Riders who fit our scoop air cleaner want its butterflies to open as the engine revs. A control module already reads engine speed. We need the small servo motor with a linkage arm that turns the butterfly shaft. It works in intake air, with vibration, dust, oil mist and damp, at −10 to 60 °C. Owners fit it with hand tools, so the ends of travel must be settable after fitting.

Most housings offer only a plain flat wall, 42 × 22 mm, beside the unit. Some also have four 4 mm screws on the standard 48 × 10 mm servo pattern.

We are a motorcycle accessory maker with our own machine, press and assembly shops. Regular suppliers do castings, sheet metal, wire forms, sintered parts, plastics, rubber, electronics and catalogue parts.

| Need | Target or limit |
|---|---|
| Volume | 10,000 a year |
| Works cost | €15 |
| Mass | 60 g |
| Body, without lead and arm | 60 × 24 mm in plan |
| Height, with arm | 52 mm |
| Butterfly shaft | 9.5 mm, parallel to the servo's axis and 45 mm from it; M2 cross hole |
| Butterfly travel | at least 55° |
| End to end, under steady load | 0.5 s |
| Peak torque at the servo's shaft | 0.35 N·m at 6 V |
| Steady torque at the butterflies | 0.1 N·m |
| Free play at the butterflies | 4° |
| Supply | 4.8 to 6 V, 6 W at most |
| Command | 50 Hz servo pulses |
| Lead | reaches 100 mm; stands a 20 N pull |
| Lead's way out | notch 8.0 × 6.4 mm, closed by a lid, in a 1.5 to 2 mm wall 10 mm from the end face that the lead leaves |
| Harness connector | sealed JWPF, three ways, 2 mm pitch |

**Design reasoning**

**1. Turning 90° of servo into butterfly travel**

I keep the working travel at 45° each way, so the link never nears a dead centre. A 14 mm crank moves its pin 14 × sin 45° = 9.9 mm each way. On a lever 18.4 mm long that gives about 2 × asin(9.9 / 18.4) = 65°. An 11 mm crank would give only 50°, below the 55° asked. The link is 42.5 mm between pins and stands nearly square to the horn at mid travel.

The link load is worst at one end of travel, where the link makes 35° with the horn. A stall there gives 0.35 N·m / (14 mm × sin 35.2°) = 43 N. The horn, link, rivets and lever must bear that load. Only the link's stress is worked out so far; the weakest sections of the others must follow before release.

**2. Torque and speed from one small motor**

The cost aim points to a stock brushed motor: 17.1 mm across, 15,500 rpm and 2.3 mN·m at stall on 6 V.

- *Four spur stages* of 10:50, 11:49, 10:35 and 11:32 give 227:1. I allow 4% loss in lead and bridge and 30% in gears and seals: 2.3 mN·m × 227 × 0.96 × 0.7 = 0.35 N·m. Unloaded speed is 15,500 / 227 = 68 rpm, or 410° a second. At 0.12 N·m, a third of stall, 90° takes about 0.33 s.
- *A worm* at 40% efficiency would need about 400:1 for the same torque. The same travel would take nearly 0.6 s.
- *Three spur stages* need about 6.1:1 each. An 11-tooth last pinion of module 0.5 would want a wheel of about 34 mm, and the body may be only 24 mm wide.

**3. Folding four stages over the motor**

The motor stands upright at one end and the output at the other. The first and third compound gears share one pin, and the second turns on a pin above the motor. That gear is a hollow top hat, so its pin's support can stand inside it, over the motor pinion.

Modules grow with the load: 0.3, 0.3, 0.4 and 0.5. The last mesh carries 0.35 N·m / 8.2 mm = 43 N, so its wheel is 4.2 mm wide. I estimate 44 to 46 MPa at the roots of the last two wheels at stall, still to be tested.

The first gear runs fastest and is acetal. The other three are PA6-GF30 for strength. Nylon swells in damp, so the wheel teeth are thinned by 0.06 mm and the roots cut deep.

**4. Holding the output against a sideways pull**

The link pulls 5 mm above the middle of the upper bearing. With the bearings 7.8 mm apart, the upper one takes 43 × 12.9 / 7.8 = 71 N from the link. Plain plastic bores would wear and add play, so the output runs in two sealed 6 × 10 × 3 mm ball bearings. Only the outer rings are pressed; the inner rings slide on, so no press force passes through the balls.

**5. Knowing and limiting the angle**

A 5 kΩ potentiometer sits under the output gear, which turns its shaft. It costs little and needs no homing at switch-on. End points are taught through the signal core with the horn fitted, which absorbs the spline's step. A tab on the output gear meets two ribs at 95° each way, beyond any working angle.

The controller holds motor heat to that of 0.12 N·m. The current is 0.9 A × 0.12 / 0.35 = 0.3 A, and 0.3² × 6.7 Ω = 0.6 W.

Full voltage against a motor at full speed would draw up to 2 × 5.4 = 10.8 W, and the supply allows 6 W. So before it reverses the drive, the controller shorts the motor through the lower half of the bridge, which takes nothing from the supply. It drives back only once the potentiometer shows less than 20° a second, a twentieth of full speed. The draw is then at most 1.05 × 5.4 = 5.7 W. This slows reversals a little. At −10 °C the winding's resistance is 12% lower and a stall would draw 5.4 / 0.88 = 6.1 W, so the controller must also limit the motor to 0.9 A. Neither rule is in the model yet.

**6. An arm that must survive a stall**

- *Horn:* PA6-GF30, 2.8 mm thick, on a 25-tooth spline.
- *Link:* 304 stainless strip, 7 × 1.52 mm. At the horn's hole, 43 N / (4.6 × 1.52 mm²) = 6 MPa. A finger at its tail stops the loose lever from folding before fitting.
- *Lever:* PA6-GF30, with a fork round the link and a saddle on the butterfly shaft.
- *Rivets:* stainless, with tubular tails that roll over without swelling the shank.

**7. A case for both kinds of housing**

Three PBT-GF30 mouldings make a 40 × 19.8 mm body, clamped by four 2 × 30 mm screws from below. PBT takes up little water, so gear centres stay put. Flanges carry the standard screw pattern. For the plain wall there is a 35 × 19.5 mm pad of acrylic foam tape, which can't carry the load alone.

**8. Keeping damp and pulls out of the lead**

TPU is moulded round the three cores, leaving no path for water beside them. Its ears lead a pull into the case. The relief runs on through the rubber grommet, which squeezes the shrunk sleeve onto it. The board is varnished. The lead crosses no moving joint.

**Making, at 10,000 a year**

- Case parts, gears, horn and lever: injection moulded, with 0.5° draft on the case walls. The lever's mould has two slides, both along one axis.
- Motor pinion: turned from brass and hobbed.
- Link: stamped and tumbled. Rivets: headed from wire.
- Strain relief: moulded onto the lead. Grommet: pressed in NBR.
- Control board: 0.8 mm FR4, etched, placed and varnished.
- Tape, board cushion and sticker: die-cut.
- Bought: motor, potentiometer, bearings, ground pins, screws, sleeve, connector.

**Assembly**

1. Press the two pins into the middle case and glue in the potentiometer.
2. Press the pinion on the motor; seat the motor on its peg and fit two screws.
3. Fit the first gear, the second gear, the output gear with its lower bearing, then the third gear. Grease them.
4. Fit the top case with its bearing pressed in.
5. Lay in the board, with the lead and the potentiometer's wires soldered on, and solder the motor tags where they stand.
6. Fit the cover with its cushion, then four screws.
7. Add sleeve and grommet, shrink the sleeve, and fit the plug.
8. Rivet the linkage, command neutral, push on the horn and fit its screw.
9. Teach the end points; add sticker and tape.

For service, the four screws free the cover. The board lifts out once the motor tags are unsoldered, as the potentiometer wires have slack.

**Check against the brief**

| Target | Verdict |
|---|---|
| Volume | met: moulded, stamped and headed parts suit it |
| Cost | not costed; stock brushed motor, moulded gears, potentiometer and tape serve it; to be costed, with the bracket, before release |
| Mass | estimated 50 g, without the bracket for a plain wall; to be tested |
| Body, height | met without the bracket, whose room is still to be checked: 53.4 × 20.8 mm with tape; 47.1 mm over the lever |
| Butterfly shaft | met by a 9.5 mm saddle, a 2.3 mm screw hole and a linkage laid out for 45 mm; the M2 screw is not part of the unit |
| Travel | met: 65°; the ends can be taught after fitting, but how an owner sends the teaching signal is still to be worked out |
| Time | at 0.12 N·m, 0.33 s on 6 V and 0.48 s on 4.8 V, plus starting and stopping; to be tested |
| Peak torque | 0.35 N·m by calculation at 20 °C, with no reserve; missed at 60 °C, where the winding's resistance is 16% higher: 0.35 / 1.16 = 0.30 N·m. A higher gear ratio must be worked out, then tested |
| Steady torque | at least 0.12 × 1.28 = 0.15 N·m before rivet friction; to be tested |
| Free play | about 2.7°: 1.1° from an estimated 1.5° at the horn, 1.6° from 0.4 mm in the rivets; to be tested |
| Supply | not met yet: 0.9 A × 6 V = 5.4 W at stall at 20 °C, plus a few milliamps, but 6.1 W at −10 °C; with the current limit and the shorting of section 5, 5.7 W at most; quick reversals to be tested |
| Command | the controller times these pulses; to be tested with its firmware |
| Lead | reach met, 120 mm; pull to be tested |
| Notch, connector | met: the grommet's 8.2 × 6.6 mm waist fills the notch, and its groove is centred 9.8 mm from the end face; the grommet has 0.2 to 0.7 mm of slack along the wall's thickness |
| Screw pattern | met, for screw heads up to 7 mm across; wider ones foul the blend at the flange's root. Common M4 pan heads are 8 mm, so the buyer must say which the housings have |
| Plain wall | missed with tape alone, see below; to be tested, warm above all |
| Dust, oil mist, damp, temperature, vibration | to be tested |

The tape is the weakest point. The link pulls 26 mm above its middle, so a stall puts about 0.3 MPa on its corners and steady work about 0.1 MPa. Where the four screws exist, they should be used. Makers of such tape allow only about 0.08 MPa in short pulls and far less in lasting ones, so on a plain wall a sheet-steel bracket, screwed through the wall, must hold the flanges. Its shape is to be worked out: the flanges' holes are 48 mm apart and the wall is only 42 mm long, so the bracket must reach past both ends of the wall. It has to stay within the 24 mm width and, with its screws, within the 10 g left below the mass limit; it adds cost, mass and drilling for the owner.

The case seams are lapped, not watertight. That saves cost but stays open: if dust, damp or oil gets in on test, they need a gasket. There is no brake, so the butterflies are held only while pulses and supply last; what they may do after that is a question for the buyer. At 4.8 V the peak torque falls to about 0.28 N·m.

The model that follows doesn't have the bracket yet. The bracket with its tests, the controller's two rules with the test of quick reversals, the torque at 60 °C, the owner's teaching signal, the arm's missing sums and the costing hold up its release.

design.py (build123d, millimetres) builds the pieces and their assembly, and ends with product, the parts list, where each made piece names the folder of its shop programs. Its other words: bodies: what moves as one, the first standing still; joins: how the copies of a body hold; joints: a tree, each at 0 in the pose drawn; flexible: thin and springy; stops: copies that meet at the end of a range; couples: gears, screws, belts and cables; cables: drawn only; order: each copy with the way it comes from, and how far; show: about six seconds of the product at work; stands: false if it is held, hung or bolted down; mounted: what a wall, door or bench holds; set: formed after fitting; part_of: the larger machine; yearly: how many are made in a year; spec: the ratings, loads, sizes and flows of such a product; drives: what moves each axis; tools: tool points with their payload; tolerances: datums, sizes and fits that matter, by piece. Part 1 of 2:

FILE: design.py
"""Butterfly actuator of a motorcycle air cleaner: a standard servo with its horn, link, lever and lead."""

import math

from build123d import *


# The output axis is x = y = 0. The three case parts share one datum, the underside of the cover.
DRAFT = 0.5
SLOPE = math.tan(math.radians(DRAFT))
BASED = (Align.CENTER, Align.CENTER, Align.MIN)

# Case
CASE_L, CASE_W, CASE_R = 40, 19.8, 1.2
CASE_X = -10  # middle of the case
WALL = 0.9
LOW_SEAM, HIGH_SEAM, SHOULDER = 3, 24.3, 34
SEAM_BREAK = 0.1
FOOT_L, FOOT_W = (size - 2 * SLOPE * (HIGH_SEAM - LOW_SEAM) for size in (CASE_L, CASE_W))
SCREW_PITCH = (35.6, 15.4)
POST_R, POST_HOLE, POST_PILOT, POST_PILOT_TOP = 2, 2.2, 1.65, 32.6
LIP_T, LIP_H, LIP_PLAY, LIP_LEAD = 0.85, 1, 0.05, 0.2  # the seams are lapped by these lips, and not watertight
LEAD_IN = 0.3  # at the mouths of seats and sockets

# Bottom cover
COVER_T, COVER_BEVEL = WALL, 1.5
HEAD_ROOM_D, HEAD_SEAT = 4.1, 2  # corner recesses for the screw heads
COVER_LIPS = ((-24.8, 1.8), (-12.1, 6), (-3, 7.6), (4.3, 2.2))  # middle and length, clear of the motor and the board's guides

# Middle case
FLOOR_Z, FLOOR_T = 22.7, 1.4  # gear floor; the motor is screwed up against it
UNDER_FLOOR = FLOOR_Z - FLOOR_T
MOTOR_PLAY = 0.2  # all round the can, which only its boss centres
MOTOR_SCREW_HOLE, PEG_D, PEG_H = 1.8, 1.2, 0.9  # the peg lets the motor seat one way only
CRADLE_H, CRADLE_T, CRADLE_W = 9, 1, 12  # curved rib that guides the motor in
HOOD_R, HOOD_ROOM, HOOD_TOP, TIP_PLAY = 3.1, 25, 26, 0.23  # hood over the pinion, cut back for the first gear
PIN_BOSS_R, THRUST_H = 1.8, 0.3
COLLAR_R = 3.5  # shoulder of the lower bearing
POT_RIB = (8, 1, 2.5)
BOARD_RIB_X, BOARD_RIB_T, BOARD_LAP = (-8, 2), 0.9, 1.2  # the board lies against the ends of four ribs
GUIDE_H, GUIDE_PLAY = 0.8, 0.1  # a tooth on each rib locates the board's edge

# Top case
FLANGE_Z, FLANGE_T, FLANGE_L, FLANGE_W, FLANGE_R = 27.5, 2.5, 53.4, 18.6, 1.3
MOUNT_PITCH, MOUNT_D, MOUNT_SLOT = (48, 10), 4.5, 2.8  # standard servo mounting
GUSSET_T, GUSSET_H, FLANGE_BLEND = 1.5, 1.7, 0.6
DECK_Z, DECK_R, DECK_END = 36.2, 9, -24.4
FRAME_INSET, FRAME_H, FRAME_END, FRAME_BUD_R = 0.25, 0.15, -11.2, 2  # raised frame of the label field, with a half round over the middle pin
FIELD_RIM, FIELD_END, FIELD_DEPTH = 0.8, -11.9, 0.3  # label field
DIMPLE_X, DIMPLE_D, DIMPLE_DEPTH, PIP_D = -15.4, 2.4, 0.2, 1
ARC_R, ARC_H = 6.9, 0.6  # low round over the second gear
BOSS_STEPS = ((6.2, 37.5), (5.2, 38.1))  # radius and top of each step round the output
EDGE_R = 0.4
ROOF_T, CEILING, SOCKET_Z = 1, 34.6, 35.1
STOP_ANGLE, STOP_RIB_R, STOP_RIB = 120, 8.3, (6, 1.8)  # the output's tab meets these ribs at 95 deg each way
SHAFT_HOLE = 6.3  # the sealed bearing under it keeps grease in and dust out

# Gear train, 227 : 1, greased: module, then teeth and profile shift of the pinion and of the wheel
STAGES = (
    (0.3, 10, 0.4, 50, -0.4),
    (0.3, 11, 0.4, 49, 0.3),
    (0.4, 10, 0.4, 35, 0.12),
    (0.5, 11, 0.3, 32, 0.24),
)
# The moulded gears swell with damp and heat: the wheels' thinner teeth and the deeper, round roots leave them room
PRESSURE_ANGLE, TOOTH_THINNING, WHEEL_THINNING = 20, 0.02, 0.06
FLANK_DEPTH, HOB_DEPTH, PINION_DEPTH, WHEEL_DEPTH = 2.05, 2.25, 2.3, 2.4  # from the tip, in modules
MIDDLE_PIN_X, END_PIN_X, MOTOR_X = -11, -20.2, -20  # the shifts of stages two to four widen them to these centres
PIN_D, PIN_SEAT = 1.5, 1.49  # each pin is shut in between two blind seats, which grip it lightly
GEAR_BORE = PIN_D + 0.04  # formed on a ground core pin; more play would show as backlash at the horn
BORE_SCATTER, SEAT_POSITION = 0.031, 0.12  # the gears' bores are held to this each way, and the deck's seats for motor and pins to this zone
MIDDLE_PIN_Z, MIDDLE_PIN_L, END_PIN_Z, END_PIN_L = 21.9, 13, 26.9, 8
PINION_Z, PINION_H, PINION_BORE = 22.7, 1.8, 1.5  # pressed on the motor's knurled shaft
# The gears float 0.2 on each pin, between their hubs and the bosses; wheels that overlap stay 0.2 apart or more at both ends of it.
END_FLOAT, HUB_GAP, END_PLAY = 0.2, 0.05, 0.1
PIN_BOSS_Z = 33.7  # underside of the top case's bosses
FIRST_Z, FIRST_WHEEL, FIRST_H = FLOOR_Z + THRUST_H + HUB_GAP, 1, 3.2
SECOND_Z, SECOND_WHEEL, HAT_R, HAT_T, HAT_ROOM, HAT_H = 24.5, 1.3, 4.5, 1.1, 4.4, 5.9
SECOND_H = PIN_BOSS_Z - END_FLOAT + HUB_GAP - SECOND_Z
THIRD_Z, THIRD_PINION, THIRD_WHEEL = FIRST_Z + FIRST_H + HUB_GAP, 4.7, 2.5
THIRD_H = PIN_BOSS_Z - END_FLOAT + 2 * HUB_GAP - THIRD_Z
OUTPUT_Z, OUTPUT_WHEEL, OUTPUT_HUB_D = THIRD_Z, 4.2, 6.7
# Each gear is gated in a dimple, off its thrust faces: its place along x and its depth
# The output's gate lies opposite its tab, so that its weld line falls among the teeth that never mesh.
GATE_DIMPLE_D, FIRST_GATE, SECOND_GATE, THIRD_GATE, OUTPUT_GATE = 1.6, (3.2, 0.3), (4.8, 0.4), (3.2, 0.4), (-6.35, 0.4)
STOP_TAB_R, STOP_TAB = 6.35, (1.7, 3.2, 1.6)  # it stands within the wheel's roots
SPLINE_Z, SPLINE_H, SPLINE_D, SPLINE_ROOT, SPLINE_TEETH = 38.5, 3, 5.9, 5.4, 25  # 25-tooth servo spline
HORN_PILOT, HORN_PILOT_Z = 2.15, 33.6

# Bought parts inside
BEARING_BORE, BEARING_D, BEARING_H, RING_T = 6, 10, 3, 0.6  # MR106-2RS
LOW_BEARING_Z, HIGH_BEARING_Z = 26, 33.8
# Each outer ring is pressed into its seat beforehand, and each inner ring slides on, so that no press passes through the balls.
BEARING_SEAT, JOURNAL_D = BEARING_D - 0.04, BEARING_BORE - 0.02
BEARING_FLOAT, RING_RELIEF = 0.15, 0.2  # the output's end float, under the upper inner ring; the room that lets a shoulder touch one ring only
MOTOR_Z = UNDER_FLOOR
MOTOR_D, MOTOR_L, MOTOR_CAP, MOTOR_BOSS_D, MOTOR_BOSS_H, MOTOR_SHAFT_D = 17.1, 18, 2, 4.4, 1, 1.5
MOTOR_SCREW, MOTOR_SCREW_PITCH, MOTOR_THREAD_L = (1.6, 3), 10, 2.5  # two tapped holes in the can's front
PEG_X, PEG_HOLE = -5.5, 1.4  # and one plain hole
KNURL_D, KNURL_ROOT, KNURL_TEETH = 1.58, 1.42, 12  # on the shaft's end; it takes up the scatter of the pinion's drilled bore
TAG_PITCH, TAG = 11, (1.2, 0.3, 1.8)
POT_SIDE, POT_H, POT_BUSH_D, POT_BUSH_H = 11, 4.5, 4.2, 4
POT_SHAFT_D, POT_FLAT, POT_FLAT_Z, POT_TIP_Z = 3, 0.9, 28.8, 32.2  # one flat, this far from the axis
POT_GRIP, POT_LEAD = 0.02, 0.4  # the output's socket grips the flat without play; the chamfers of both find it from 20 deg off
LUG_X, LUG_PITCH, LUG = 4.5, 2.2, (0.3, 1, 2)
CASE_SCREW, HORN_SCREW = (2, 30), (2.6, 8)

# Control board
BOARD_L, BOARD_W, BOARD_T, BOARD_CORNER = 32, 15.2, 0.8, 2.7
BOARD_Z = LOW_SEAM - BOARD_T  # 0.3 under the motor's cap: the tags are soldered where they stand, whatever the motor's length
BOARD_BOSS_HOLE, TAG_HOLE, WIRE_HOLE = 5, 1.5, 0.8
CUSHION, CUSHION_X = (10, 10, 2), -5  # foam on the cover, squeezed by a third, holds the board against its ribs
LEAD_PAD_X, POT_PAD_X, PAD_PITCH = 4.2, 1.6, 2

# Horn
CRANK = 14
HORN_TOP, HORN_T, HORN_R, HORN_TIP_R, HORN_ROOT_W, HORN_BLEND = 44.2, 2.8, 6.5, 3, 10, 8
HORN_HUB_R, HORN_PAD_H = 4.4, 0.2
HORN_BORE_D, HORN_BORE_BREAK = 5.8, 0.3
HORN_SEAT_Z, HORN_HOLE = 42.4, 2.8
HORN_ANGLE = -90

# Link, along its own x from the lever's rivet to the horn's
LINK_L, LINK_W, LINK_T, LINK_Z, LINK_SWING = 42.5, 7, 1.52, 39.6, 1
EYE_R = LINK_W / 2 - 0.1
HOOK, HOOK_R = ((3.6, LINK_W / 2), (3.6, 5.2), (-5.5, 5.2), (-9.3, 2.9), (-7.6, 0), (-EYE_R, 2.6)), 0.7  # the finger that stops the lever
LINK_OUTLINE = ((-EYE_R, -LINK_W / 2, EYE_R), (LINK_L + EYE_R, -LINK_W / 2, EYE_R), (LINK_L + EYE_R, LINK_W / 2, EYE_R), *((x, y, HOOK_R) for x, y in HOOK))

# Rivets
RIVET_D, RIVET_HEAD_D, RIVET_HEAD_H = 3, 5.4, 0.6
RIVET_PLAY, RIVET_FLOAT, RIVET_SLIP, RIVET_TAIL_D = 0.2, 0.3, 0.1, 2.3
# Both tails are tubular, and roll over without swelling the shank: bore, and diameter and height of the rolled rim
HORN_CLINCH, LEVER_CLINCH, CLINCH_DEPTH = (1.6, 3.5, 0.35), (2.2, 4.4, 0.4), 0.5
LINK_HOLES = ((0, RIVET_D + RIVET_PLAY), (LINK_L, RIVET_TAIL_D + RIVET_SLIP))

# Lever, from its rivet and its underside
ARM_H, NOSE_R, FORK_GAP, FORK_ROOT, FORK_RAKE = 5.6, 3.1, 1.8, 4.4, 12
LEVER_H, LEVER_L, FRONT_RAKE, LEVER_BACK, JAW_X = 9.5, 14.7, 10, 14.8, 11.5
SADDLE_AT, SADDLE_D = (16.8, 7.5), 9.5  # for a butterfly shaft of 3/8 inch
BLOCK_X, BLOCK_FLANK, BLOCK_BLEND = 7.2, 68, 2
SHAFT_SCREW_HOLE = 2.3
CORING_X, CORING_BACK = 6.2, 1.5
POCKET_AT, POCKET = (9.6, 7), (2.4, 7.6, 2.7)  # cores out the block from below
LEVER_Z = LINK_Z + (LINK_T - ARM_H) / 2

# Tape and sticker
TAPE_L, TAPE_H, TAPE_T, TAPE_R, TAPE_X, TAPE_Z = 35, 19.5, 1, 0.5, -8.8, 14.4
STICKER_D, STICKER_T, STICKER_Z = 9, 0.1, 13.5

# Lead
LEAD_Z, LEAD_RISE = 3.9, 6  # the lead rises a little from the case
CORE_D, CORE_PITCH, CORE_WEB = 1.4, 1.4, 0.5  # 24 AWG ribbon, parted at both ends; the plug's seals take 1.4 to 1.7
POT_WIRE_D, POT_LOOP = 0.8, (-5, 5.7, 3.1)  # x, lowest z and radius of the slack that lets the board be lifted out
# The relief is moulded onto the cores: it leaves no way for water beside them, and its ears lead a pull into the case
RELIEF_NECK, RELIEF_EARS = (5.4, 2.8), (7.4, 1)
RELIEF_SQUEEZE = 0.3  # the cover presses the neck into its notch
RELIEF_COLLAR, RELIEF_ROOT, RELIEF_TIP, RELIEF_L = (6.2, 3.8, 1.2), (5.8, 3.4), (5.6, 2.8), 6.4
SPIGOT, SPIGOT_L = (5.5, 2.7), 6.2  # the relief goes on through the grommet, which clamps the shrunk sleeve on it
GROMMET_AT, GROMMET_FLANGE, GROMMET_WAIST = 7.4, (10.4, 8.4), (8.2, 6.6)  # along the relief
GROMMET_L, GROMMET_FLANGE_T, GROMMET_R, GROMMET_HOLE = 4.8, 1.3, 2.2, (5.9, 3.1)  # the hole grips the sleeve
SLEEVE_WALL = 0.4
SLEEVE_SHRUNK = (16.6, 22.6), (6.2, 3.4, 1.6)  # from and to which x it lies on the spigot, and its section there
# Sections of the sleeve as it lies: x, y, z, width, height, corner radius
RELIEF_X = CASE_X + FOOT_L / 2 + LIP_PLAY / 2
SLEEVE = (*((x, 0, LEAD_Z + (x - RELIEF_X) * math.tan(math.radians(LEAD_RISE)), *SLEEVE_SHRUNK[1]) for x in SLEEVE_SHRUNK[0]),
          (29, 0.4, 5.3, 7.4, 2.8, 1.3), (42, 1.1, 4.9, 7.9, 2.6, 1.2), (66, 1.6, 4.3, 7.9, 2.6, 1.2), (90, 2.2, 3.7, 8, 2.6, 1.2),
          (104, 2.3, 3.4, 8.2, 2.7, 1.2), (112.6, 2, 3.2, 8, 2.8, 1.3))
PLUG_AT, PLUG_SWING = (113.2, 2, 3.2), 6
PLUG_COLLAR, PLUG_NOSE, PLUG_KEY = (4, 9.4, 6.4), (12.4, 7.6, 4.8), (9.6, 1, 0.7)
PLUG_BARB_X, PLUG_BARB = 6.4, (2, 0.6)  # on the key; the socket's latch drops behind it
CONTACT_PITCH, CONTACT_D, CONTACT_X, CONTACT_L = 2, 1.5, 6, 9  # JST JWPF, three ways

BUTTERFLY_SHAFT, WORK_ANGLE = (45, 0), 45
SERVO_ANGLE, POT_ANGLE = 90, 220  # how far each way the controller's end points can be set; the potentiometer's track
LEVER_RANGE = (-76.8, 17.7)  # from the link's hook to its edge
LINK_FOLD = 180 - math.degrees(math.asin((HORN_HUB_R + LINK_W / 2) / CRANK))


def polar(radius, degrees):
    return Vector(radius * math.cos(math.radians(degrees)), radius * math.sin(math.radians(degrees)))


def level(z, x=0):
    return Plane(origin=(x, 0, z))


def tip_radius(module, teeth, shift):
    return module * (teeth / 2 + 1 + shift)


def toothed(module, teeth, shift, thinning, depth, turn=0):
    """Outline of an involute gear with round roots; a tooth points along turn."""
    alpha = math.radians(PRESSURE_ANGLE)
    base, tip = module * teeth / 2 * math.cos(alpha), tip_radius(module, teeth, shift)
    root = tip - depth * module
    foot = max(base, tip - FLANK_DEPTH * module)
    flank = foot + 0.4 * (tip - foot)
    thickness = module * (math.pi / 2 + 2 * shift * math.tan(alpha)) - thinning

    def half(radius):
        roll = math.acos(base / radius)
        return math.degrees(thickness / (module * teeth) + math.tan(alpha) - alpha - math.tan(roll) + roll)

    pitch = 360 / teeth
    with BuildLine(mode=Mode.PRIVATE) as tooth:
        ThreePointArc(*(polar(r, -half(r)) for r in (foot, flank, tip)))
        ThreePointArc(polar(tip, -half(tip)), polar(tip, 0), polar(tip, half(tip)))
        ThreePointArc(*(polar(r, half(r)) for r in (tip, flank, foot)))
        ThreePointArc(polar(foot, half(foot)), polar(root, pitch / 2), polar(foot, pitch - half(foot)))
    with BuildSketch(mode=Mode.PRIVATE) as outline:
        make_face([edge.rotate(Axis.Z, turn + k * pitch) for k in range(teeth) for edge in tooth.edges()])
    return outline.sketch


def pinion_of(stage, depth=PINION_DEPTH):
    return toothed(*STAGES[stage][:3], TOOTH_THINNING, depth)


def wheel_of(stage):
    """A wheel, with a gap toward -x."""
    module, _, _, teeth, shift = STAGES[stage]
    return toothed(module, teeth, shift, WHEEL_THINNING, WHEEL_DEPTH, 180 + 180 / teeth)


def serration(tip_d, root_d, teeth, turn=0):
    return [polar((root_d if k % 2 else tip_d) / 2, turn + k * 180 / teeth) for k in range(2 * teeth)]


def gate_dimple(gate, face=0, way=1):
    """The hollow in which a gear's gate is torn off; it goes from the face at that height up or down into the gear."""
    radius, depth = gate
    with BuildPart(mode=Mode.PRIVATE) as dimple:
        with BuildSketch(Plane(origin=(radius, 0, face), z_dir=(0, 0, way))):
            Circle(GATE_DIMPLE_D / 2)
        extrude(amount=depth, taper=15)
    return dimple.part


def make_bottom_cover():
    with BuildPart() as cover:
        with BuildSketch(level(0, CASE_X)):
            RectangleRounded(FOOT_L - 2 * COVER_BEVEL, FOOT_W - 2 * COVER_BEVEL, CASE_R / 2)
        with BuildSketch(level(COVER_BEVEL, CASE_X)):
            RectangleRounded(FOOT_L, FOOT_W, CASE_R)
        loft()
        extrude(cover.faces().sort_by(Axis.Z)[-1], LOW_SEAM - COVER_BEVEL)
        chamfer(cover.edges().group_by(Axis.Z)[-1], SEAM_BREAK)
        with BuildPart(mode=Mode.SUBTRACT) as tray:
            with Locations((CASE_X, 0, COVER_T)):
                Box(FOOT_L - 2 * WALL, FOOT_W - 2 * WALL, LOW_SEAM, align=BASED)
            chamfer(tray.edges().group_by(Axis.Z)[0], COVER_T)
            with Locations((CASE_X, 0, 0)), GridLocations(*SCREW_PITCH, 2, 2):
                Cylinder(HEAD_ROOM_D / 2 + WALL, 2 * LOW_SEAM, align=BASED, mode=Mode.SUBTRACT)
        lip_y = FOOT_W / 2 - WALL - LIP_PLAY - LIP_T / 2
        for x, length in COVER_LIPS:
            with Locations((x, 0, COVER_T)), GridLocations(1, 2 * lip_y + LIP_T / 4, 1, 2):
                Box(length, 1.25 * LIP_T, LOW_SEAM - COVER_T, align=BASED)
            with Locations((x, 0, LOW_SEAM)), GridLocations(1, 2 * lip_y, 1, 2):
                Box(length, LIP_T, LIP_H, align=BASED)
        chamfer(cover.edges().group_by(Axis.Z)[-1].filter_by(Axis.X), LIP_LEAD)
        with BuildSketch(level(0, CASE_X)):
            with GridLocations(*SCREW_PITCH, 2, 2):
                Circle(HEAD_ROOM_D / 2)
            with GridLocations(SCREW_PITCH[0] + HEAD_ROOM_D, SCREW_PITCH[1] + HEAD_ROOM_D / 2, 2, 2):
                Rectangle(HEAD_ROOM_D, 1.5 * HEAD_ROOM_D)
            with GridLocations(SCREW_PITCH[0], SCREW_PITCH[1] + HEAD_ROOM_D, 2, 2):
                Rectangle(HEAD_ROOM_D, HEAD_ROOM_D)
        extrude(amount=HEAD_SEAT, mode=Mode.SUBTRACT)
        with Locations((CASE_X, 0, 0)), GridLocations(*SCREW_PITCH, 2, 2):
            Cylinder(POST_HOLE / 2, LOW_SEAM, align=BASED, mode=Mode.SUBTRACT)
        with Locations((CASE_X + FOOT_L / 2, 0, LEAD_Z)):
            Box(4 * WALL, *RELIEF_NECK, mode=Mode.SUBTRACT)
    return cover.part


def bush_bore():
    """The bore through the gear floor that takes the potentiometer's bush."""
    with BuildPart(mode=Mode.PRIVATE) as bore:
        with BuildSketch(level(UNDER_FLOOR)):
            Circle(POT_BUSH_D / 2 + LIP_PLAY)
        extrude(amount=LOW_BEARING_Z + BEARING_H - UNDER_FLOOR, taper=DRAFT)
        with Locations((0, 0, UNDER_FLOOR)):
            Cone(POT_BUSH_D / 2 + LEAD_IN, POT_BUSH_D / 2, LEAD_IN, align=BASED)
    return bore.part


def pinion_room():
    """The bore that centres the motor's boss and goes on into the hood."""
    with BuildPart(mode=Mode.PRIVATE) as bore:
        with BuildSketch(level(MOTOR_Z, MOTOR_X)):
            Circle(MOTOR_BOSS_D / 2 + LIP_PLAY / 2)
        extrude(amount=HOOD_ROOM - MOTOR_Z, taper=DRAFT)
        with Locations((MOTOR_X, 0, MOTOR_Z)):
            Cone(MOTOR_BOSS_D / 2 + LEAD_IN, MOTOR_BOSS_D / 2, LEAD_IN, align=BASED)
    return bore.part


def first_gear_room():
    """What the first gear sweeps on its way down its pin, with play."""
    with BuildPart(mode=Mode.PRIVATE) as room:
        with BuildSketch(level(FLOOR_Z, MIDDLE_PIN_X)):
            Circle(tip_radius(STAGES[0][0], *STAGES[0][3:]) + TIP_PLAY)
        extrude(amount=PIN_BOSS_Z - FLOOR_Z, taper=-DRAFT)
    return room.part


def make_middle_case():
    with BuildPart() as case:
        with BuildSketch(level(HIGH_SEAM, CASE_X)):
            RectangleRounded(CASE_L, CASE_W, CASE_R)
        extrude(amount=LOW_SEAM - HIGH_SEAM, taper=DRAFT)
        with BuildSketch(level(LOW_SEAM)):  # motor room between four screw posts and the board's ribs
            with Locations((CASE_X, 0)):
                Rectangle(FOOT_L - 2 * WALL, FOOT_W - 2 * WALL)
                with GridLocations(*SCREW_PITCH, 2, 2):
                    Circle(POST_R, mode=Mode.SUBTRACT)
            with Locations([(x, 0) for x in BOARD_RIB_X]), GridLocations(1, FOOT_W, 1, 2):
                Rectangle(BOARD_RIB_T, FOOT_W - BOARD_W + 2 * BOARD_LAP, mode=Mode.SUBTRACT)
        extrude(amount=UNDER_FLOOR - LOW_SEAM, taper=DRAFT, mode=Mode.SUBTRACT)
        with BuildSketch(level(UNDER_FLOOR, MOTOR_X)):  # hollows the long walls beside the can
            Circle(MOTOR_D / 2 + MOTOR_PLAY)
        extrude(amount=LOW_SEAM - UNDER_FLOOR, taper=-DRAFT, mode=Mode.SUBTRACT)
        guide_in, guide_out = BOARD_W / 2 + GUIDE_PLAY, FOOT_W / 2 - WALL - LIP_PLAY
        with BuildSketch(*(Plane.YZ.offset(x) for x in BOARD_RIB_X)):
            Polygon((guide_in, LOW_SEAM), (guide_in, LOW_SEAM - GUIDE_H + LEAD_IN), (guide_in + LEAD_IN, LOW_SEAM - GUIDE_H),
                    (guide_out - LIP_LEAD, LOW_SEAM - GUIDE_H), (guide_out, LOW_SEAM - GUIDE_H + LIP_LEAD), (guide_out, LOW_SEAM), align=None)
            mirror(about=Plane.YZ)
        extrude(amount=BOARD_RIB_T / 2, both=True)

        # under the floor: the motor's peg and cradle, ribs beside the potentiometer
        with BuildSketch(level(UNDER_FLOOR, MOTOR_X + PEG_X)):
            Circle(PEG_D / 2)
        extrude(amount=-PEG_H)
        chamfer(case.edges(Select.LAST).group_by(Axis.Z)[0], LIP_LEAD)
        with BuildSketch(level(UNDER_FLOOR, MOTOR_X)):
            Circle(MOTOR_D / 2 + MOTOR_PLAY + CRADLE_T)
            Circle(MOTOR_D / 2 + MOTOR_PLAY, mode=Mode.SUBTRACT)
            Rectangle(MOTOR_D, CRADLE_W, align=(Align.MIN, Align.CENTER), mode=Mode.INTERSECT)
        extrude(amount=-CRADLE_H, taper=DRAFT)
        with Locations((0, 0, UNDER_FLOOR - POT_RIB[2])), GridLocations(1, POT_SIDE + POT_RIB[1] + 2 * LIP_PLAY, 1, 2):
            Box(*POT_RIB, align=BASED)

        # over the floor: gear tray with its lips
        lip_l, lip_w = (size - 2 * (WALL + LIP_PLAY) for size in (CASE_L, CASE_W))
        with BuildSketch(level(HIGH_SEAM, CASE_X)):
            Rectangle(lip_l - 2 * LIP_T, lip_w - 2 * LIP_T)
            with GridLocations(*SCREW_PITCH, 2, 2):
                Circle(POST_R, mode=Mode.SUBTRACT)
        extrude(amount=FLOOR_Z - HIGH_SEAM, mode=Mode.SUBTRACT)
        with BuildSketch(level(HIGH_SEAM, CASE_X)):
            with GridLocations(1, lip_w - LIP_T, 1, 2):
                Rectangle(SCREW_PITCH[0] - 2.3 * POST_R, LIP_T)
            with GridLocations(lip_l - LIP_T, 1, 2, 1):
                Rectangle(LIP_T, SCREW_PITCH[1] - 2.3 * POST_R)
        extrude(amount=LIP_H)
        chamfer(case.edges().group_by(Axis.Z)[-1].filter_by(lambda edge: edge.length > 2 * LIP_T), LIP_LEAD)

        # hood over the pinion, which carries the end pin, and the shoulder of the lower bearing
        with BuildPart():
            with Locations((END_PIN_X, 0, FLOOR_Z)):
                Cylinder(HOOD_R, HOOD_TOP - FLOOR_Z, align=BASED)
            with Locations((END_PIN_X, 0, HOOD_TOP)):
                Cylinder(PIN_BOSS_R, SECOND_Z + HAT_ROOM - HUB_GAP - HOOD_TOP, align=BASED)
            with BuildSketch(level(FLOOR_Z)):
                Circle(COLLAR_R)
            extrude(amount=LOW_BEARING_Z - FLOOR_Z, taper=DRAFT)
            add(first_gear_room(), mode=Mode.SUBTRACT)
        with Locations((0, 0, LOW_BEARING_Z)):  # spigot for an MR106 bearing
            Cylinder(JOURNAL_D / 2, BEARING_H - END_PLAY, align=BASED)
        chamfer(case.edges().group_by(Axis.Z)[-1], 0.2)
        with Locations((MIDDLE_PIN_X, 0, FLOOR_Z)):
            Cylinder(PIN_BOSS_R, THRUST_H, align=BASED)

        add(bush_bore(), mode=Mode.SUBTRACT)
        add(pinion_room(), mode=Mode.SUBTRACT)
        with Locations((MOTOR_X, 0, UNDER_FLOOR)), GridLocations(1, MOTOR_SCREW_PITCH, 1, 2):
            Cylinder(MOTOR_SCREW_HOLE / 2, FLOOR_T, align=BASED, mode=Mode.SUBTRACT)
        with Locations((MIDDLE_PIN_X, 0, MIDDLE_PIN_Z), (END_PIN_X, 0, END_PIN_Z)):
            Cylinder(PIN_SEAT / 2, END_PIN_L, align=BASED, mode=Mode.SUBTRACT)
        with BuildSketch(level((LOW_SEAM + HIGH_SEAM) / 2, CASE_X)), GridLocations(*SCREW_PITCH, 2, 2):
            Circle(POST_HOLE / 2)
        extrude(amount=HIGH_SEAM / 2, both=True, taper=-DRAFT, mode=Mode.SUBTRACT)
        with Locations((CASE_X + FOOT_L / 2, 0, LEAD_Z)):
            Box(4 * WALL, *RELIEF_NECK, mode=Mode.SUBTRACT)
    return case.part


def deck_outline(inset):
    with BuildSketch(mode=Mode.PRIVATE) as outline:
        Circle(DECK_R - inset)
        Rectangle(-DECK_END - inset, 2 * (DECK_R - inset), align=(Align.MAX, Align.CENTER))
        fillet(outline.vertices().group_by(Axis.X)[0], EDGE_R)
    return outline.sketch


def make_top_case():
    flange_top, roof = FLANGE_Z + FLANGE_T, SHOULDER - ROOF_T
    with BuildPart() as case:
        with BuildSketch(level(FLANGE_Z, CASE_X)) as plan:
            RectangleRounded(CASE_L, CASE_W, CASE_R)
        extrude(amount=SHOULDER - FLANGE_Z, taper=DRAFT)
        fillet(case.edges().group_by(Axis.Z)[-1], EDGE_R)
        extrude(plan.sketch, HIGH_SEAM - FLANGE_Z, taper=DRAFT)

        # mounting flanges with open holes and a gusset each
        with BuildSketch(level(FLANGE_Z, CASE_X)):
            RectangleRounded(FLANGE_L, FLANGE_W, FLANGE_R)
            with GridLocations(*MOUNT_PITCH, 2, 2):
                Circle(MOUNT_D / 2, mode=Mode.SUBTRACT)
            with GridLocations(FLANGE_L, MOUNT_PITCH[1], 2, 2):
                Rectangle(FLANGE_L - MOUNT_PITCH[0], MOUNT_SLOT, mode=Mode.SUBTRACT)
        extrude(amount=FLANGE_T)
        with BuildSketch(Plane.XZ), Locations((CASE_X, flange_top)):
            Trapezoid(FLANGE_L - EDGE_R, GUSSET_H, math.degrees(math.atan2(GUSSET_H, (FLANGE_L - CASE_L) / 2)), align=(Align.CENTER, Align.MIN))
        extrude(amount=GUSSET_T / 2, both=True)
        with BuildSketch(Plane.XZ), Locations((CASE_X, flange_top)):  # blends at the flanges' roots
            root_l = CASE_L - 2 * SLOPE * FLANGE_T
            with GridLocations(root_l, 1, 2, 1):
                Rectangle(1.6 * FLANGE_BLEND, FLANGE_BLEND, align=(Align.CENTER, Align.MIN))
            with Locations((0, FLANGE_BLEND)), GridLocations(root_l + 1.9 * FLANGE_BLEND, 1, 2, 1):
                Circle(FLANGE_BLEND, mode=Mode.SUBTRACT)
        extrude(amount=CASE_W / 2 - CASE_R, both=True)

        # raised deck, label field and stepped boss
        with Locations((END_PIN_X, 0, SHOULDER)):
            Cylinder(ARC_R, ARC_H, align=BASED)
        with BuildSketch(level(SHOULDER)):
            add(deck_outline(0))
        extrude(amount=DECK_Z - SHOULDER)
        fillet(case.edges().group_by(Axis.Z)[-1], EDGE_R / 2)
        for radius, top in BOSS_STEPS:
            with Locations((0, 0, DECK_Z)):
                Cylinder(radius, top - DECK_Z, align=BASED)
            fillet(case.edges().group_by(Axis.Z)[-1], EDGE_R / 2)
        with BuildSketch(level(DECK_Z, FRAME_END)):
            RectangleRounded(FRAME_END - DECK_END - FRAME_INSET, 2 * (DECK_R - FRAME_INSET), EDGE_R, align=(Align.MAX, Align.CENTER))
            Circle(FRAME_BUD_R)
        extrude(amount=FRAME_H)
        with BuildSketch(level(DECK_Z - FIELD_DEPTH, FIELD_END)):
            Rectangle(FIELD_END - DECK_END - FIELD_RIM, 2 * (DECK_R - FIELD_RIM), align=(Align.MAX, Align.CENTER))
        extrude(amount=FIELD_DEPTH + FRAME_H, mode=Mode.SUBTRACT)
        with Locations((DIMPLE_X, 0, DECK_Z - FIELD_DEPTH - DIMPLE_DEPTH)):
            Cone(DIMPLE_D / 2 - DIMPLE_DEPTH, DIMPLE_D / 2, DIMPLE_DEPTH, align=BASED, mode=Mode.SUBTRACT)
            Cone(PIP_D / 2, PIP_D / 2 - DIMPLE_DEPTH, DIMPLE_DEPTH, align=BASED)

        # gear room, with the stop ribs, pin bosses and bearing seat that hang from its ceiling
        with BuildSketch(level(HIGH_SEAM, CASE_X)):
            Rectangle(CASE_L - 2 * WALL, CASE_W - 2 * WALL)
            with GridLocations(*SCREW_PITCH, 2, 2):
                Circle(POST_R, mode=Mode.SUBTRACT)
        extrude(amount=roof - HIGH_SEAM, taper=DRAFT, mode=Mode.SUBTRACT)
        with BuildSketch(level(roof)):
            add(deck_outline(ROOF_T))
        extrude(amount=CEILING - roof, mode=Mode.SUBTRACT)
        with BuildSketch(level(CEILING)):
            with PolarLocations(STOP_RIB_R, 2, STOP_ANGLE, 2 * (360 - 2 * STOP_ANGLE)):
                Rectangle(*STOP_RIB)
            add(deck_outline(ROOF_T / 2), mode=Mode.INTERSECT)
        extrude(amount=roof - CEILING)
        with BuildSketch(level(roof)):
            with PolarLocations(STOP_RIB_R, 2, STOP_ANGLE, 2 * (360 - 2 * STOP_ANGLE)):
                Rectangle(*STOP_RIB)
            Rectangle(CASE_L, CASE_W - WALL, mode=Mode.INTERSECT)
        extrude(amount=OUTPUT_Z + OUTPUT_WHEEL + 3 * END_PLAY - roof)
        with Locations([(x, 0, PIN_BOSS_Z) for x in (MIDDLE_PIN_X, END_PIN_X)]):
            Cylinder(PIN_BOSS_R, CEILING - PIN_BOSS_Z, align=BASED)
            Cylinder(PIN_SEAT / 2, SOCKET_Z - PIN_BOSS_Z, align=BASED, mode=Mode.SUBTRACT)
            Cone(PIN_SEAT / 2 + 0.2, PIN_SEAT / 2, 0.2, align=BASED, mode=Mode.SUBTRACT)
        with Locations((0, 0, HIGH_BEARING_Z)):  # seat for an MR106 bearing
            Cylinder(BOSS_STEPS[0][0], CEILING - HIGH_BEARING_Z, align=BASED)
            Cylinder(BEARING_SEAT / 2, BEARING_H, align=BASED, mode=Mode.SUBTRACT)
            Cone(BEARING_SEAT / 2 + LEAD_IN, BEARING_SEAT / 2, LEAD_IN, align=BASED, mode=Mode.SUBTRACT)
            Cylinder(BEARING_D / 2 - RING_T, BEARING_H + RING_RELIEF, align=BASED, mode=Mode.SUBTRACT)
            Cylinder(SHAFT_HOLE / 2, DECK_Z, align=BASED, mode=Mode.SUBTRACT)
        with Locations((CASE_X, 0, HIGH_SEAM)), GridLocations(*SCREW_PITCH, 2, 2):
            Cylinder(POST_PILOT / 2, POST_PILOT_TOP - HIGH_SEAM, align=BASED, mode=Mode.SUBTRACT)
            Cone(POST_HOLE / 2, POST_PILOT / 2, 0.4, align=BASED, mode=Mode.SUBTRACT)
    return case.part


def make_motor_pinion():
    with BuildPart() as pinion:
        extrude(pinion_of(0, HOB_DEPTH), PINION_H)
        Cylinder(PINION_BORE / 2, PINION_H, align=BASED, mode=Mode.SUBTRACT)
    return pinion.part


def make_first_gear():
    with BuildPart() as gear:
        extrude(wheel_of(0), FIRST_WHEEL)
        extrude(pinion_of(1), FIRST_H)
        Cylinder(GEAR_BORE / 2, FIRST_H, align=BASED, mode=Mode.SUBTRACT)
        add(gate_dimple(FIRST_GATE), mode=Mode.SUBTRACT)
    return gear.part


def make_second_gear():
    """A top hat: its crown stands over the pinion's hood."""
    with BuildPart() as gear:
        extrude(wheel_of(1), SECOND_WHEEL)
        with BuildSketch(level(SECOND_WHEEL)):
            Circle(HAT_R)
        extrude(amount=HAT_H - SECOND_WHEEL, taper=DRAFT)
        fillet(gear.edges().group_by(Axis.Z)[-1], 0.6)
        extrude(pinion_of(2), SECOND_H)
        with BuildSketch():
            Circle(HAT_R - HAT_T)
        extrude(amount=HAT_ROOM, taper=DRAFT, mode=Mode.SUBTRACT)
        Cylinder(GEAR_BORE / 2, SECOND_H, align=BASED, mode=Mode.SUBTRACT)
        add(gate_dimple(SECOND_GATE), mode=Mode.SUBTRACT)
    return gear.part


def make_third_gear():
    with BuildPart() as gear:
        extrude(pinion_of(3), THIRD_PINION)
        extrude(wheel_of(2).moved(Pos(Z=THIRD_PINION)), THIRD_WHEEL)
        Cylinder(PIN_BOSS_R, THIRD_H, align=BASED)
        Cylinder(GEAR_BORE / 2, THIRD_H, align=BASED, mode=Mode.SUBTRACT)
        add(gate_dimple(THIRD_GATE, THIRD_PINION + THIRD_WHEEL, -1), mode=Mode.SUBTRACT)
    return gear.part


def flatted(flat):
    """Section of the potentiometer's shaft, with its flat toward +x."""
    with BuildSketch(mode=Mode.PRIVATE) as section:
        Circle(POT_SHAFT_D / 2)
        with Locations((flat, 0)):
            Rectangle(POT_SHAFT_D, POT_SHAFT_D, align=(Align.MIN, Align.CENTER), mode=Mode.SUBTRACT)
    return section.sketch


def make_output_gear():
    seat, spline_foot = LOW_BEARING_Z + BEARING_H - OUTPUT_Z, SPLINE_Z - OUTPUT_Z
    with BuildPart() as gear:
        extrude(wheel_of(3), OUTPUT_WHEEL)
        with Locations((STOP_TAB_R, 0, OUTPUT_WHEEL)):
            Box(*STOP_TAB, align=BASED)
        Cylinder(OUTPUT_HUB_D / 2, HIGH_BEARING_Z - BEARING_FLOAT - OUTPUT_Z, align=BASED)
        Cylinder(JOURNAL_D / 2, spline_foot, align=BASED)  # journal for an MR106 bearing
        chamfer(gear.edges().group_by(Axis.Z)[-1], LEAD_IN + 0.05)
        with BuildPart():
            with BuildSketch(level(spline_foot - LEAD_IN - 0.05)):
                Polygon(*serration(SPLINE_D, SPLINE_ROOT, SPLINE_TEETH, HORN_ANGLE), align=None)
            extrude(amount=SPLINE_H + LEAD_IN + 0.05)
            tip_r = SPLINE_D / 2 - LEAD_IN
            with Locations((0, 0, spline_foot + SPLINE_H)):  # bevels its tip
                Cone(tip_r + 2 * SPLINE_H, tip_r, 2 * SPLINE_H, align=(Align.CENTER, Align.CENTER, Align.MAX), mode=Mode.INTERSECT)
        Cylinder(BEARING_SEAT / 2, seat, align=BASED, mode=Mode.SUBTRACT)
        Cone(BEARING_SEAT / 2 + LEAD_IN, BEARING_SEAT / 2, LEAD_IN, align=BASED, mode=Mode.SUBTRACT)
        Cylinder(BEARING_D / 2 - RING_T, seat + RING_RELIEF, align=BASED, mode=Mode.SUBTRACT)
        extrude(flatted(POT_FLAT - POT_GRIP), POT_TIP_Z + 2 * END_PLAY - OUTPUT_Z, mode=Mode.SUBTRACT)  # socket for the potentiometer
        chamfer(gear.faces().filter_by(Plane.XY).sort_by_distance((0, 0, seat + RING_RELIEF))[0].inner_wires()[0].edges(), POT_LEAD)
        with Locations((0, 0, HORN_PILOT_Z - OUTPUT_Z)):
            Cylinder(HORN_PILOT / 2, SPLINE_Z, align=BASED, mode=Mode.SUBTRACT)
        add(gate_dimple(OUTPUT_GATE), mode=Mode.SUBTRACT)
    return gear.part


def make_horn():
    """Its arm points along +x; z = 0 is the underside of its hub."""
    top = HORN_TOP - SPLINE_Z
    with BuildPart() as horn:
        with BuildSketch(level(top - HORN_T)) as arm:
            Circle(HORN_R)
            Polygon((0, -HORN_ROOT_W / 2), (CRANK, -HORN_TIP_R), (CRANK, HORN_TIP_R), (0, HORN_ROOT_W / 2), align=None)
            fillet(arm.vertices().filter_by_position(Axis.X, 1, HORN_R), HORN_BLEND)
            with Locations((CRANK, 0)):
                Circle(HORN_TIP_R)
        extrude(amount=HORN_T)
        Cylinder(HORN_HUB_R, top - HORN_T, align=BASED)
        with Locations((CRANK, 0, top - HORN_T - HORN_PAD_H)):  # the link rubs on this pad
            Cylinder(HORN_TIP_R - 0.1, HORN_PAD_H, align=BASED)
            Cylinder((RIVET_D + RIVET_PLAY) / 2, top, align=BASED, mode=Mode.SUBTRACT)
        with BuildSketch():
            Polygon(*serration(SPLINE_D, SPLINE_ROOT, SPLINE_TEETH), align=None)
        extrude(amount=SPLINE_H, mode=Mode.SUBTRACT)
        Cone(SPLINE_D / 2 + 0.15, SPLINE_ROOT / 2 - 0.05, 0.45, align=BASED, mode=Mode.SUBTRACT)
        with Locations((0, 0, top)):
            CounterBoreHole(HORN_HOLE / 2, HORN_BORE_D / 2, HORN_TOP - HORN_SEAT_Z)
        with Locations((0, 0, top - HORN_BORE_BREAK)):
            Cone(HORN_BORE_D / 2, HORN_BORE_D / 2 + HORN_BORE_BREAK, HORN_BORE_BREAK, align=BASED, mode=Mode.SUBTRACT)
    return horn.part


def make_link():
    with BuildPart() as link:
        with BuildSketch() as blank:
            Polygon(*(corner[:2] for corner in LINK_OUTLINE), align=None)
            for x, y, radius in LINK_OUTLINE:
                fillet(blank.vertices().sort_by_distance((x, y, 0))[0], radius)
            for x, d in LINK_HOLES:
                with Locations((x, 0)):
                    Circle(d / 2, mode=Mode.SUBTRACT)
        extrude(amount=LINK_T)
    return link.part


def fork_slot():
    """The gap of the lever's fork; it widens straight toward -x, and only its root is raked."""
    with BuildPart(mode=Mode.PRIVATE) as slot:
        with BuildSketch(Plane.YZ.offset(BLOCK_X)), Locations((0, ARM_H / 2)):
            Rectangle(4 * NOSE_R, FORK_GAP - 4 * SLOPE * (BLOCK_X - FORK_ROOT))
        extrude(amount=-2 * LEVER_L, taper=-2 * DRAFT)
        split(bisect_by=Plane(origin=(FORK_ROOT, 0, 0), z_dir=polar(1, 180 - FORK_RAKE)))
    return slot.part


def coring_slot():
    """The slot that cores out the lever's arm; it opens toward +x and the front."""
    with BuildPart(mode=Mode.PRIVATE) as slot:
        with BuildSketch(Plane.YZ.offset(CORING_X)), Locations((CORING_BACK, ARM_H / 2)):
            Rectangle(2 * NOSE_R, FORK_GAP, align=(Align.MAX, Align.CENTER))
        extrude(amount=2 * LEVER_L, taper=-2 * DRAFT)
    return slot.part


def make_lever():
    saddle_y = SADDLE_AT[1]
    block_w = 2 * (saddle_y - NOSE_R)
    with BuildPart() as lever:
        with BuildSketch() as plan:
            with BuildLine():
                back = Line((BLOCK_X, NOSE_R), (0, NOSE_R))
                nose = JernArc(back @ 1, back % 1, NOSE_R, 180 + FRONT_RAKE)
                front = PolarLine(nose @ 1, LEVER_L - (nose @ 1).X, FRONT_RAKE, length_mode=LengthMode.HORIZONTAL)
                Polyline(front @ 1, (LEVER_L, LEVER_BACK), (JAW_X, LEVER_BACK),
                         (JAW_X, NOSE_R + block_w), (BLOCK_X, NOSE_R + block_w), back @ 0)
            make_face()
            fillet(plan.vertices().sort_by_distance((BLOCK_X, NOSE_R, 0))[0], BLOCK_BLEND)
        extrude(amount=LEVER_H)
        draft(lever.faces() - lever.faces().filter_by(Plane.XY), Plane.XY, DRAFT)
        with BuildSketch(Plane.YZ.offset(JAW_X + SLOPE * LEVER_H)), Locations((saddle_y, ARM_H)):  # leaves the arm, and the block with sloping flanks
            Rectangle(2 * (LEVER_BACK + NOSE_R), LEVER_H, align=(Align.CENTER, Align.MIN))
            Trapezoid(block_w, LEVER_H - ARM_H, BLOCK_FLANK, align=(Align.CENTER, Align.MIN), mode=Mode.SUBTRACT)
        extrude(amount=-2 * LEVER_L, mode=Mode.SUBTRACT)
        with BuildSketch(), Locations(SADDLE_AT):
            Circle(SADDLE_D / 2)
        extrude(amount=LEVER_H, taper=-DRAFT, mode=Mode.SUBTRACT)
        with Locations(POCKET_AT):
            Box(*POCKET, align=BASED, mode=Mode.SUBTRACT)
        add(fork_slot(), mode=Mode.SUBTRACT)
        add(coring_slot(), mode=Mode.SUBTRACT)
        Cylinder((RIVET_D + RIVET_SLIP) / 2, ARM_H, align=BASED, mode=Mode.SUBTRACT)
        with BuildSketch(Plane.YZ), Locations((saddle_y, LEVER_H / 2)):  # for the screw into the butterfly shaft
            Circle(SHAFT_SCREW_HOLE / 2)
        extrude(amount=LEVER_L, mode=Mode.SUBTRACT)
    return lever.part


def rivet(shank, bore, rim_d, rim_h):
    """A flat-headed, semi-tubular rivet: z = 0 is under its head, and shank gives diameters and lengths from there down to the rim."""
    with BuildPart() as pin:
        Cylinder(RIVET_HEAD_D / 2, RIVET_HEAD_H, align=BASED)
        fillet(pin.edges().group_by(Axis.Z)[-1], 0.2)
        for d, length in (*shank, (rim_d, rim_h)):
            with BuildSketch(level(pin.part.bounding_box().min.Z)):
                Circle(d / 2)
            extrude(amount=-length)
        with BuildSketch(level(pin.part.bounding_box().min.Z)):
            Circle(bore / 2)
        extrude(amount=rim_h + CLINCH_DEPTH, mode=Mode.SUBTRACT)
    return pin.part


HORN_SHANK = ((RIVET_D, HORN_T + HORN_PAD_H + RIVET_FLOAT), (RIVET_TAIL_D, LINK_T))
LEVER_SHANK = ((RIVET_D, ARM_H),)
HORN_RIVET_Z = LINK_Z + sum(length for _, length in HORN_SHANK)


def make_horn_rivet():
    return rivet(HORN_SHANK, *HORN_CLINCH)


def make_lever_rivet():
    return rivet(LEVER_SHANK, *LEVER_CLINCH)


def ribbon(start, end):
    """The lead's three cores, along z."""
    with BuildPart(mode=Mode.PRIVATE) as cores:
        with BuildSketch(level(start)):
            with GridLocations(CORE_PITCH, 1, 3, 1):
                Circle(CORE_D / 2)
            Rectangle(2 * CORE_PITCH, CORE_WEB)
        extrude(amount=end - start)
    return cores.part


def make_strain_relief():
    """The lead runs along +z, from the outer face of the case, which leans against it."""
    wall = Plane.XY.rotated((LEAD_RISE, 0, 0))
    with BuildPart() as relief:
        with BuildSketch(wall):
            RectangleRounded(*RELIEF_COLLAR[:2], 0.5)
        extrude(amount=RELIEF_COLLAR[2])
        with BuildSketch(wall.offset(RELIEF_COLLAR[2])):
            RectangleRounded(*RELIEF_ROOT, 0.5)
        with BuildSketch(level(RELIEF_L)):
            RectangleRounded(*RELIEF_TIP, 0.5)
        loft()
        with BuildSketch(level(RELIEF_L)):
            SlotOverall(*SPIGOT)
        extrude(amount=SPIGOT_L)
        chamfer(relief.edges().group_by(Axis.Z)[-1], LIP_LEAD)
        with BuildSketch(wall):
            Rectangle(*(size + RELIEF_SQUEEZE for size in RELIEF_NECK))
        extrude(amount=-WALL - LIP_PLAY)
        with BuildSketch(wall.offset(-WALL - LIP_PLAY)):
            Rectangle(RELIEF_EARS[0], RELIEF_NECK[1])
        extrude(amount=-RELIEF_EARS[1])
        add(ribbon(-RELIEF_L, RELIEF_L + SPIGOT_L), mode=Mode.SUBTRACT)
    return relief.part


def make_grommet():
    with BuildPart() as grommet:
        with BuildSketch(level(0), level(GROMMET_L - GROMMET_FLANGE_T)):
            RectangleRounded(*GROMMET_FLANGE, GROMMET_R)
        extrude(amount=GROMMET_FLANGE_T)
        fillet(grommet.edges().filter_by(Plane.XY), 0.45)
        with BuildSketch():
            RectangleRounded(*GROMMET_WAIST, GROMMET_R / 2)
        extrude(amount=GROMMET_L)
        with BuildSketch():
            SlotOverall(*GROMMET_HOLE)
        extrude(amount=GROMMET_L, mode=Mode.SUBTRACT)
    return grommet.part


def make_sleeve():
    with BuildPart() as sleeve:
        for wall, mode in ((0, Mode.ADD), (SLEEVE_WALL, Mode.SUBTRACT)):
            for x, y, z, width, height, corner in SLEEVE:
                with BuildSketch(Plane.YZ.offset(x)), Locations((y, z)):
                    RectangleRounded(width - 2 * wall, height - 2 * wall, corner - wall)
            loft(ruled=True, mode=mode)
    return sleeve.part


def make_plug():
    """Along +x, from the face where the wires enter."""
    with BuildPart() as plug:
        with BuildSketch(Plane.YZ):
            RectangleRounded(*PLUG_COLLAR[1:], 2)
        extrude(amount=PLUG_COLLAR[0])
        fillet(plug.edges().filter_by(Plane.YZ), 0.4)
        with BuildSketch(Plane.YZ.offset(PLUG_COLLAR[0])):
            RectangleRounded(*PLUG_NOSE[1:], 1.3)
        extrude(amount=PLUG_NOSE[0])
        fillet(plug.edges().group_by(Axis.X)[-1], 0.5)
        with Locations((PLUG_COLLAR[0] + PLUG_KEY[0] / 2, 0, PLUG_NOSE[2] / 2)):
            Box(*PLUG_KEY, align=BASED)
        with BuildSketch(Plane.XZ), Locations((PLUG_BARB_X, PLUG_NOSE[2] / 2 + PLUG_KEY[2])):
            Polygon((0, 0), (PLUG_BARB[0], 0), (PLUG_BARB[0] / 4, PLUG_BARB[1]), (0, PLUG_BARB[1]), align=None)
        extrude(amount=PLUG_KEY[1] / 2, both=True)
        with BuildSketch(Plane.YZ), GridLocations(CONTACT_PITCH, 1, 3, 1):
            Circle(CONTACT_D / 2)
        extrude(amount=CONTACT_X + CONTACT_L, mode=Mode.SUBTRACT)
        with BuildSketch(Plane.YZ), GridLocations(CONTACT_PITCH, 1, 3, 1):
            Rectangle(1, 1)
        extrude(amount=PLUG_COLLAR[0] + PLUG_NOSE[0], mode=Mode.SUBTRACT)
    return plug.part


def make_contact():
    with BuildPart() as contact:
        with BuildSketch(Plane.YZ):
            Circle(CONTACT_D / 2)
        extrude(amount=CONTACT_L)
        with BuildSketch(Plane.YZ.offset(CONTACT_L)):
            Rectangle(0.7, 0.7)
        extrude(amount=-CONTACT_L / 2, mode=Mode.SUBTRACT)
    return contact.part


def make_foam_tape():
    with BuildPart() as tape:
        with BuildSketch():
            RectangleRounded(TAPE_L, TAPE_H, TAPE_R)
        extrude(amount=TAPE_T)
    return tape.part


def make_board_cushion():
    with BuildPart() as cushion:
        with BuildSketch():
            RectangleRounded(*CUSHION[:2], TAPE_R)
        extrude(amount=CUSHION[2])
    return cushion.part


def make_sticker():
    with BuildPart() as sticker:
        Cylinder(STICKER_D / 2, STICKER_T, align=BASED)
    return sticker.part


BOARD_OUTLINE = [(CASE_X + sx * (BOARD_L / 2 - dx), sy * (BOARD_W / 2 - dy))
                 for sx, sy in ((1, 1), (-1, 1), (-1, -1), (1, -1))
                 for dx, dy in ((0, BOARD_CORNER), (BOARD_CORNER, 0))[::sx * sy]]


def make_control_board():
    with BuildPart() as board:
        with BuildSketch():
            Polygon(*BOARD_OUTLINE, align=None)
            with Locations((MOTOR_X, 0)):
                Circle(BOARD_BOSS_HOLE / 2, mode=Mode.SUBTRACT)
                with GridLocations(1, TAG_PITCH, 1, 2):
                    Circle(TAG_HOLE / 2, mode=Mode.SUBTRACT)
            with Locations((LEAD_PAD_X, 0), (POT_PAD_X, 0)), GridLocations(1, PAD_PITCH, 1, 3):
                Circle(WIRE_HOLE / 2, mode=Mode.SUBTRACT)
        extrude(amount=BOARD_T)
    return board.part

def make_motor():
    """z = 0 is the front of its can."""
    with BuildPart() as motor:
        with BuildSketch():
            Circle(MOTOR_D / 2)
        extrude(amount=MOTOR_CAP - MOTOR_L)
        fillet(motor.edges().group_by(Axis.Z)[-1], 0.6)
        with Locations((0, 0, -MOTOR_L)):
            Cylinder(MOTOR_D / 2 - 0.3, MOTOR_CAP, align=BASED)
        with Locations((0, 0, -MOTOR_L - MOTOR_BOSS_H)):
            Cylinder(MOTOR_BOSS_D / 2, MOTOR_L + 2 * MOTOR_BOSS_H, align=BASED)
        with Locations((0, 0, -MOTOR_L - TAG[2])), GridLocations(1, TAG_PITCH, 1, 2):
            Box(*TAG, align=BASED)
        with Locations((0, 0, -MOTOR_L)):
            Cylinder(MOTOR_SHAFT_D / 2 + 0.02, 2 * MOTOR_L, align=BASED, mode=Mode.SUBTRACT)
        with GridLocations(1, MOTOR_SCREW_PITCH, 1, 2):
            Hole(MOTOR_SCREW[0] / 2, MOTOR_THREAD_L)
        with Locations((PEG_X, 0)):
            Hole(PEG_HOLE / 2, 2 * PEG_H)
    return motor.part


def pin(d, length, z=0):
    with BuildPart() as rod:
        with Locations((0, 0, z)):
            Cylinder(d / 2, length, align=BASED)
        chamfer(rod.edges().filter_by(GeomType.CIRCLE), d / 10)
    return rod.part


def make_motor_shaft():
    with BuildPart() as shaft:
        add(pin(MOTOR_SHAFT_D, MOTOR_L + PINION_Z + PINION_H - MOTOR_Z, -MOTOR_L))
        with BuildSketch(level(PINION_Z - MOTOR_Z)):
            Polygon(*serration(KNURL_D, KNURL_ROOT, KNURL_TEETH), align=None)
        extrude(amount=0.75 * PINION_H)
    return shaft.part


def make_middle_pin():
    return pin(PIN_D, MIDDLE_PIN_L)


def make_end_pin():
    return pin(PIN_D, END_PIN_L)


def make_potentiometer():
    """z = 0 is the face round its bush."""
    with BuildPart() as pot:
        with BuildSketch():
            RectangleRounded(POT_SIDE, POT_SIDE, 1)
        extrude(amount=-POT_H)
        Cylinder(POT_BUSH_D / 2, POT_BUSH_H, align=BASED)
        with Locations((LUG_X, 0, -POT_H - LUG[2])), GridLocations(1, LUG_PITCH, 1, 3):
            Box(*LUG, align=BASED)
        with Locations((0, 0, -POT_H / 2)):
            Cylinder(POT_SHAFT_D / 2 + 0.02, POT_H + POT_BUSH_H, align=BASED, mode=Mode.SUBTRACT)
    return pot.part


def make_potentiometer_shaft():
    with BuildPart() as shaft:
        with Locations((0, 0, -POT_H / 2)):
            Cylinder(POT_SHAFT_D / 2, POT_FLAT_Z - UNDER_FLOOR + POT_H / 2, align=BASED)
        extrude(flatted(POT_FLAT).moved(Pos(Z=POT_FLAT_Z - UNDER_FLOOR)), POT_TIP_Z - POT_FLAT_Z)
        chamfer(shaft.edges().group_by(Axis.Z)[-1], POT_LEAD)
    return shaft.part


def make_inner_ring():
    with BuildPart() as ring:
        Cylinder(BEARING_BORE / 2 + RING_T, BEARING_H, align=BASED)
        Cylinder(BEARING_BORE / 2, BEARING_H, align=BASED, mode=Mode.SUBTRACT)
        chamfer(ring.edges().filter_by(GeomType.CIRCLE).group_by(SortBy.RADIUS)[0], 0.1)
    return ring.part


def make_outer_ring():
    with BuildPart() as ring:
        Cylinder(BEARING_D / 2, BEARING_H, align=BASED)
        chamfer(ring.edges().filter_by(GeomType.CIRCLE), 0.1)
        with Locations((0, 0, 0), (0, 0, BEARING_H)):
            Cylinder(BEARING_D / 2 - RING_T, 0.3, mode=Mode.SUBTRACT)
        Cylinder(BEARING_BORE / 2 + RING_T + 0.02, BEARING_H, align=BASED, mode=Mode.SUBTRACT)
    return ring.part


def pan_screw(d, length, head_r, head_h, point):
    """Pan head with a cross recess; point: how far its tip is tapered, along and across."""
    with BuildPart() as screw:
        with BuildSketch(Plane.XZ):
            with BuildLine():
                rim = Polyline((0, head_h), (0, -length), (d / 2 - point[1], -length), (d / 2, point[0] - length), (d / 2, 0), (head_r, 0), (head_r, 0.48 * d))
                crown = RadiusArc(rim @ 1, (0.55 * d, head_h), -0.5 * d)
                Line(crown @ 1, rim @ 0)
            make_face()
        revolve(axis=Axis.Z)
        for plane in (Plane.XZ, Plane.YZ):
            with BuildSketch(plane):
                Polygon((-0.55 * d, head_h), (-0.15 * d, 0.25 * d), (0.15 * d, 0.25 * d), (0.55 * d, head_h), align=None)
            extrude(amount=0.11 * d, both=True, mode=Mode.SUBTRACT)
    return screw.part


def tapping_screw(d, length):
    return pan_screw(d, length, 0.95 * d, 0.83 * d, (0.8 * d, 0.4 * d))


def make_motor_screw():
    return pan_screw(*MOTOR_SCREW, 1.6, 1.3, (0.2, 0.2))


def make_case_screw():
    return tapping_screw(*CASE_SCREW)


def make_horn_screw():
    return tapping_screw(*HORN_SCREW)


# Places
CRANK_PIN = polar(CRANK, HORN_ANGLE)
LEVER_PIN = CRANK_PIN + polar(LINK_L, HORN_ANGLE + LINK_SWING)
SADDLE = LEVER_PIN + Vector(SADDLE_AT)
PLUG_PLACE = Location(PLUG_AT, (0, 0, PLUG_SWING))
SIDE_Y, END_X = -CASE_W / 2, CASE_X + CASE_L / 2
LEAD_PLACE = Pos(RELIEF_X, 0, LEAD_Z) * Rot(0, -LEAD_RISE, 0) * Location(Plane.YZ)
LEAD_WAY = list(LEAD_PLACE.z_axis.direction)


def four_bar(output):
    """The joints' values that keep the lever's saddle on the butterfly shaft."""
    crank_pin = polar(CRANK, HORN_ANGLE + output)
    span, rocker = Vector(BUTTERFLY_SHAFT) - crank_pin, Vector(SADDLE_AT)
    heading = lambda v: math.degrees(math.atan2(v.Y, v.X))
    link = heading(span) - math.degrees(math.acos((LINK_L**2 + span.length**2 - rocker.length**2) / (2 * LINK_L * span.length)))
    lever = heading(span - polar(LINK_L, link)) - heading(rocker)
    link -= HORN_ANGLE + LINK_SWING
    return {"output": output, "link": round(link - output, 1), "lever": round(lever - link, 1)}


def lead_core(k):
    """One of the three cores, from its pad through relief, grommet and sleeve to its contact; only its bared end is bent down into the pad's hole."""
    ahead, plug_way = [1, 0, 0], list(polar(1, PLUG_SWING))
    points = [([LEAD_PAD_X, k * PAD_PITCH, BOARD_Z + BOARD_T + CORE_D / 2], ahead),
              *((list((LEAD_PLACE * Pos(k * CORE_PITCH, 0, z)).position), LEAD_WAY) for z in (-WALL - RELIEF_EARS[1], RELIEF_L + SPIGOT_L)),
              *(([x, y + k * CORE_PITCH, z], ahead) for x, y, z, *_ in SLEEVE[2:-1]),
              *((list((PLUG_PLACE * Pos(x, k * CONTACT_PITCH)).position), plug_way) for x in (0, CONTACT_X))]
    return [["case", at, way] for at, way in points]


def pot_wire(k):
    x, z, radius = POT_LOOP
    points = (([LUG_X, k * LUG_PITCH, UNDER_FLOOR - POT_H - LUG[2]], [0, 0, -1]), ([POT_PAD_X, k * LUG_PITCH, z + 2 * radius], [-1, 0, 0]),
              ([x, k * LUG_PITCH, z + 2 * radius], [-1, 0, 0]), ([x - radius, k * PAD_PITCH, z + radius], [0, 0, -1]), ([x, k * PAD_PITCH, z], [1, 0, 0]),
              ([x + radius, k * PAD_PITCH, z], [1, 0, 0]), ([POT_PAD_X, k * PAD_PITCH, BOARD_Z + BOARD_T], [0, 0, -1]))
    return [["case", at, way] for at, way in points]
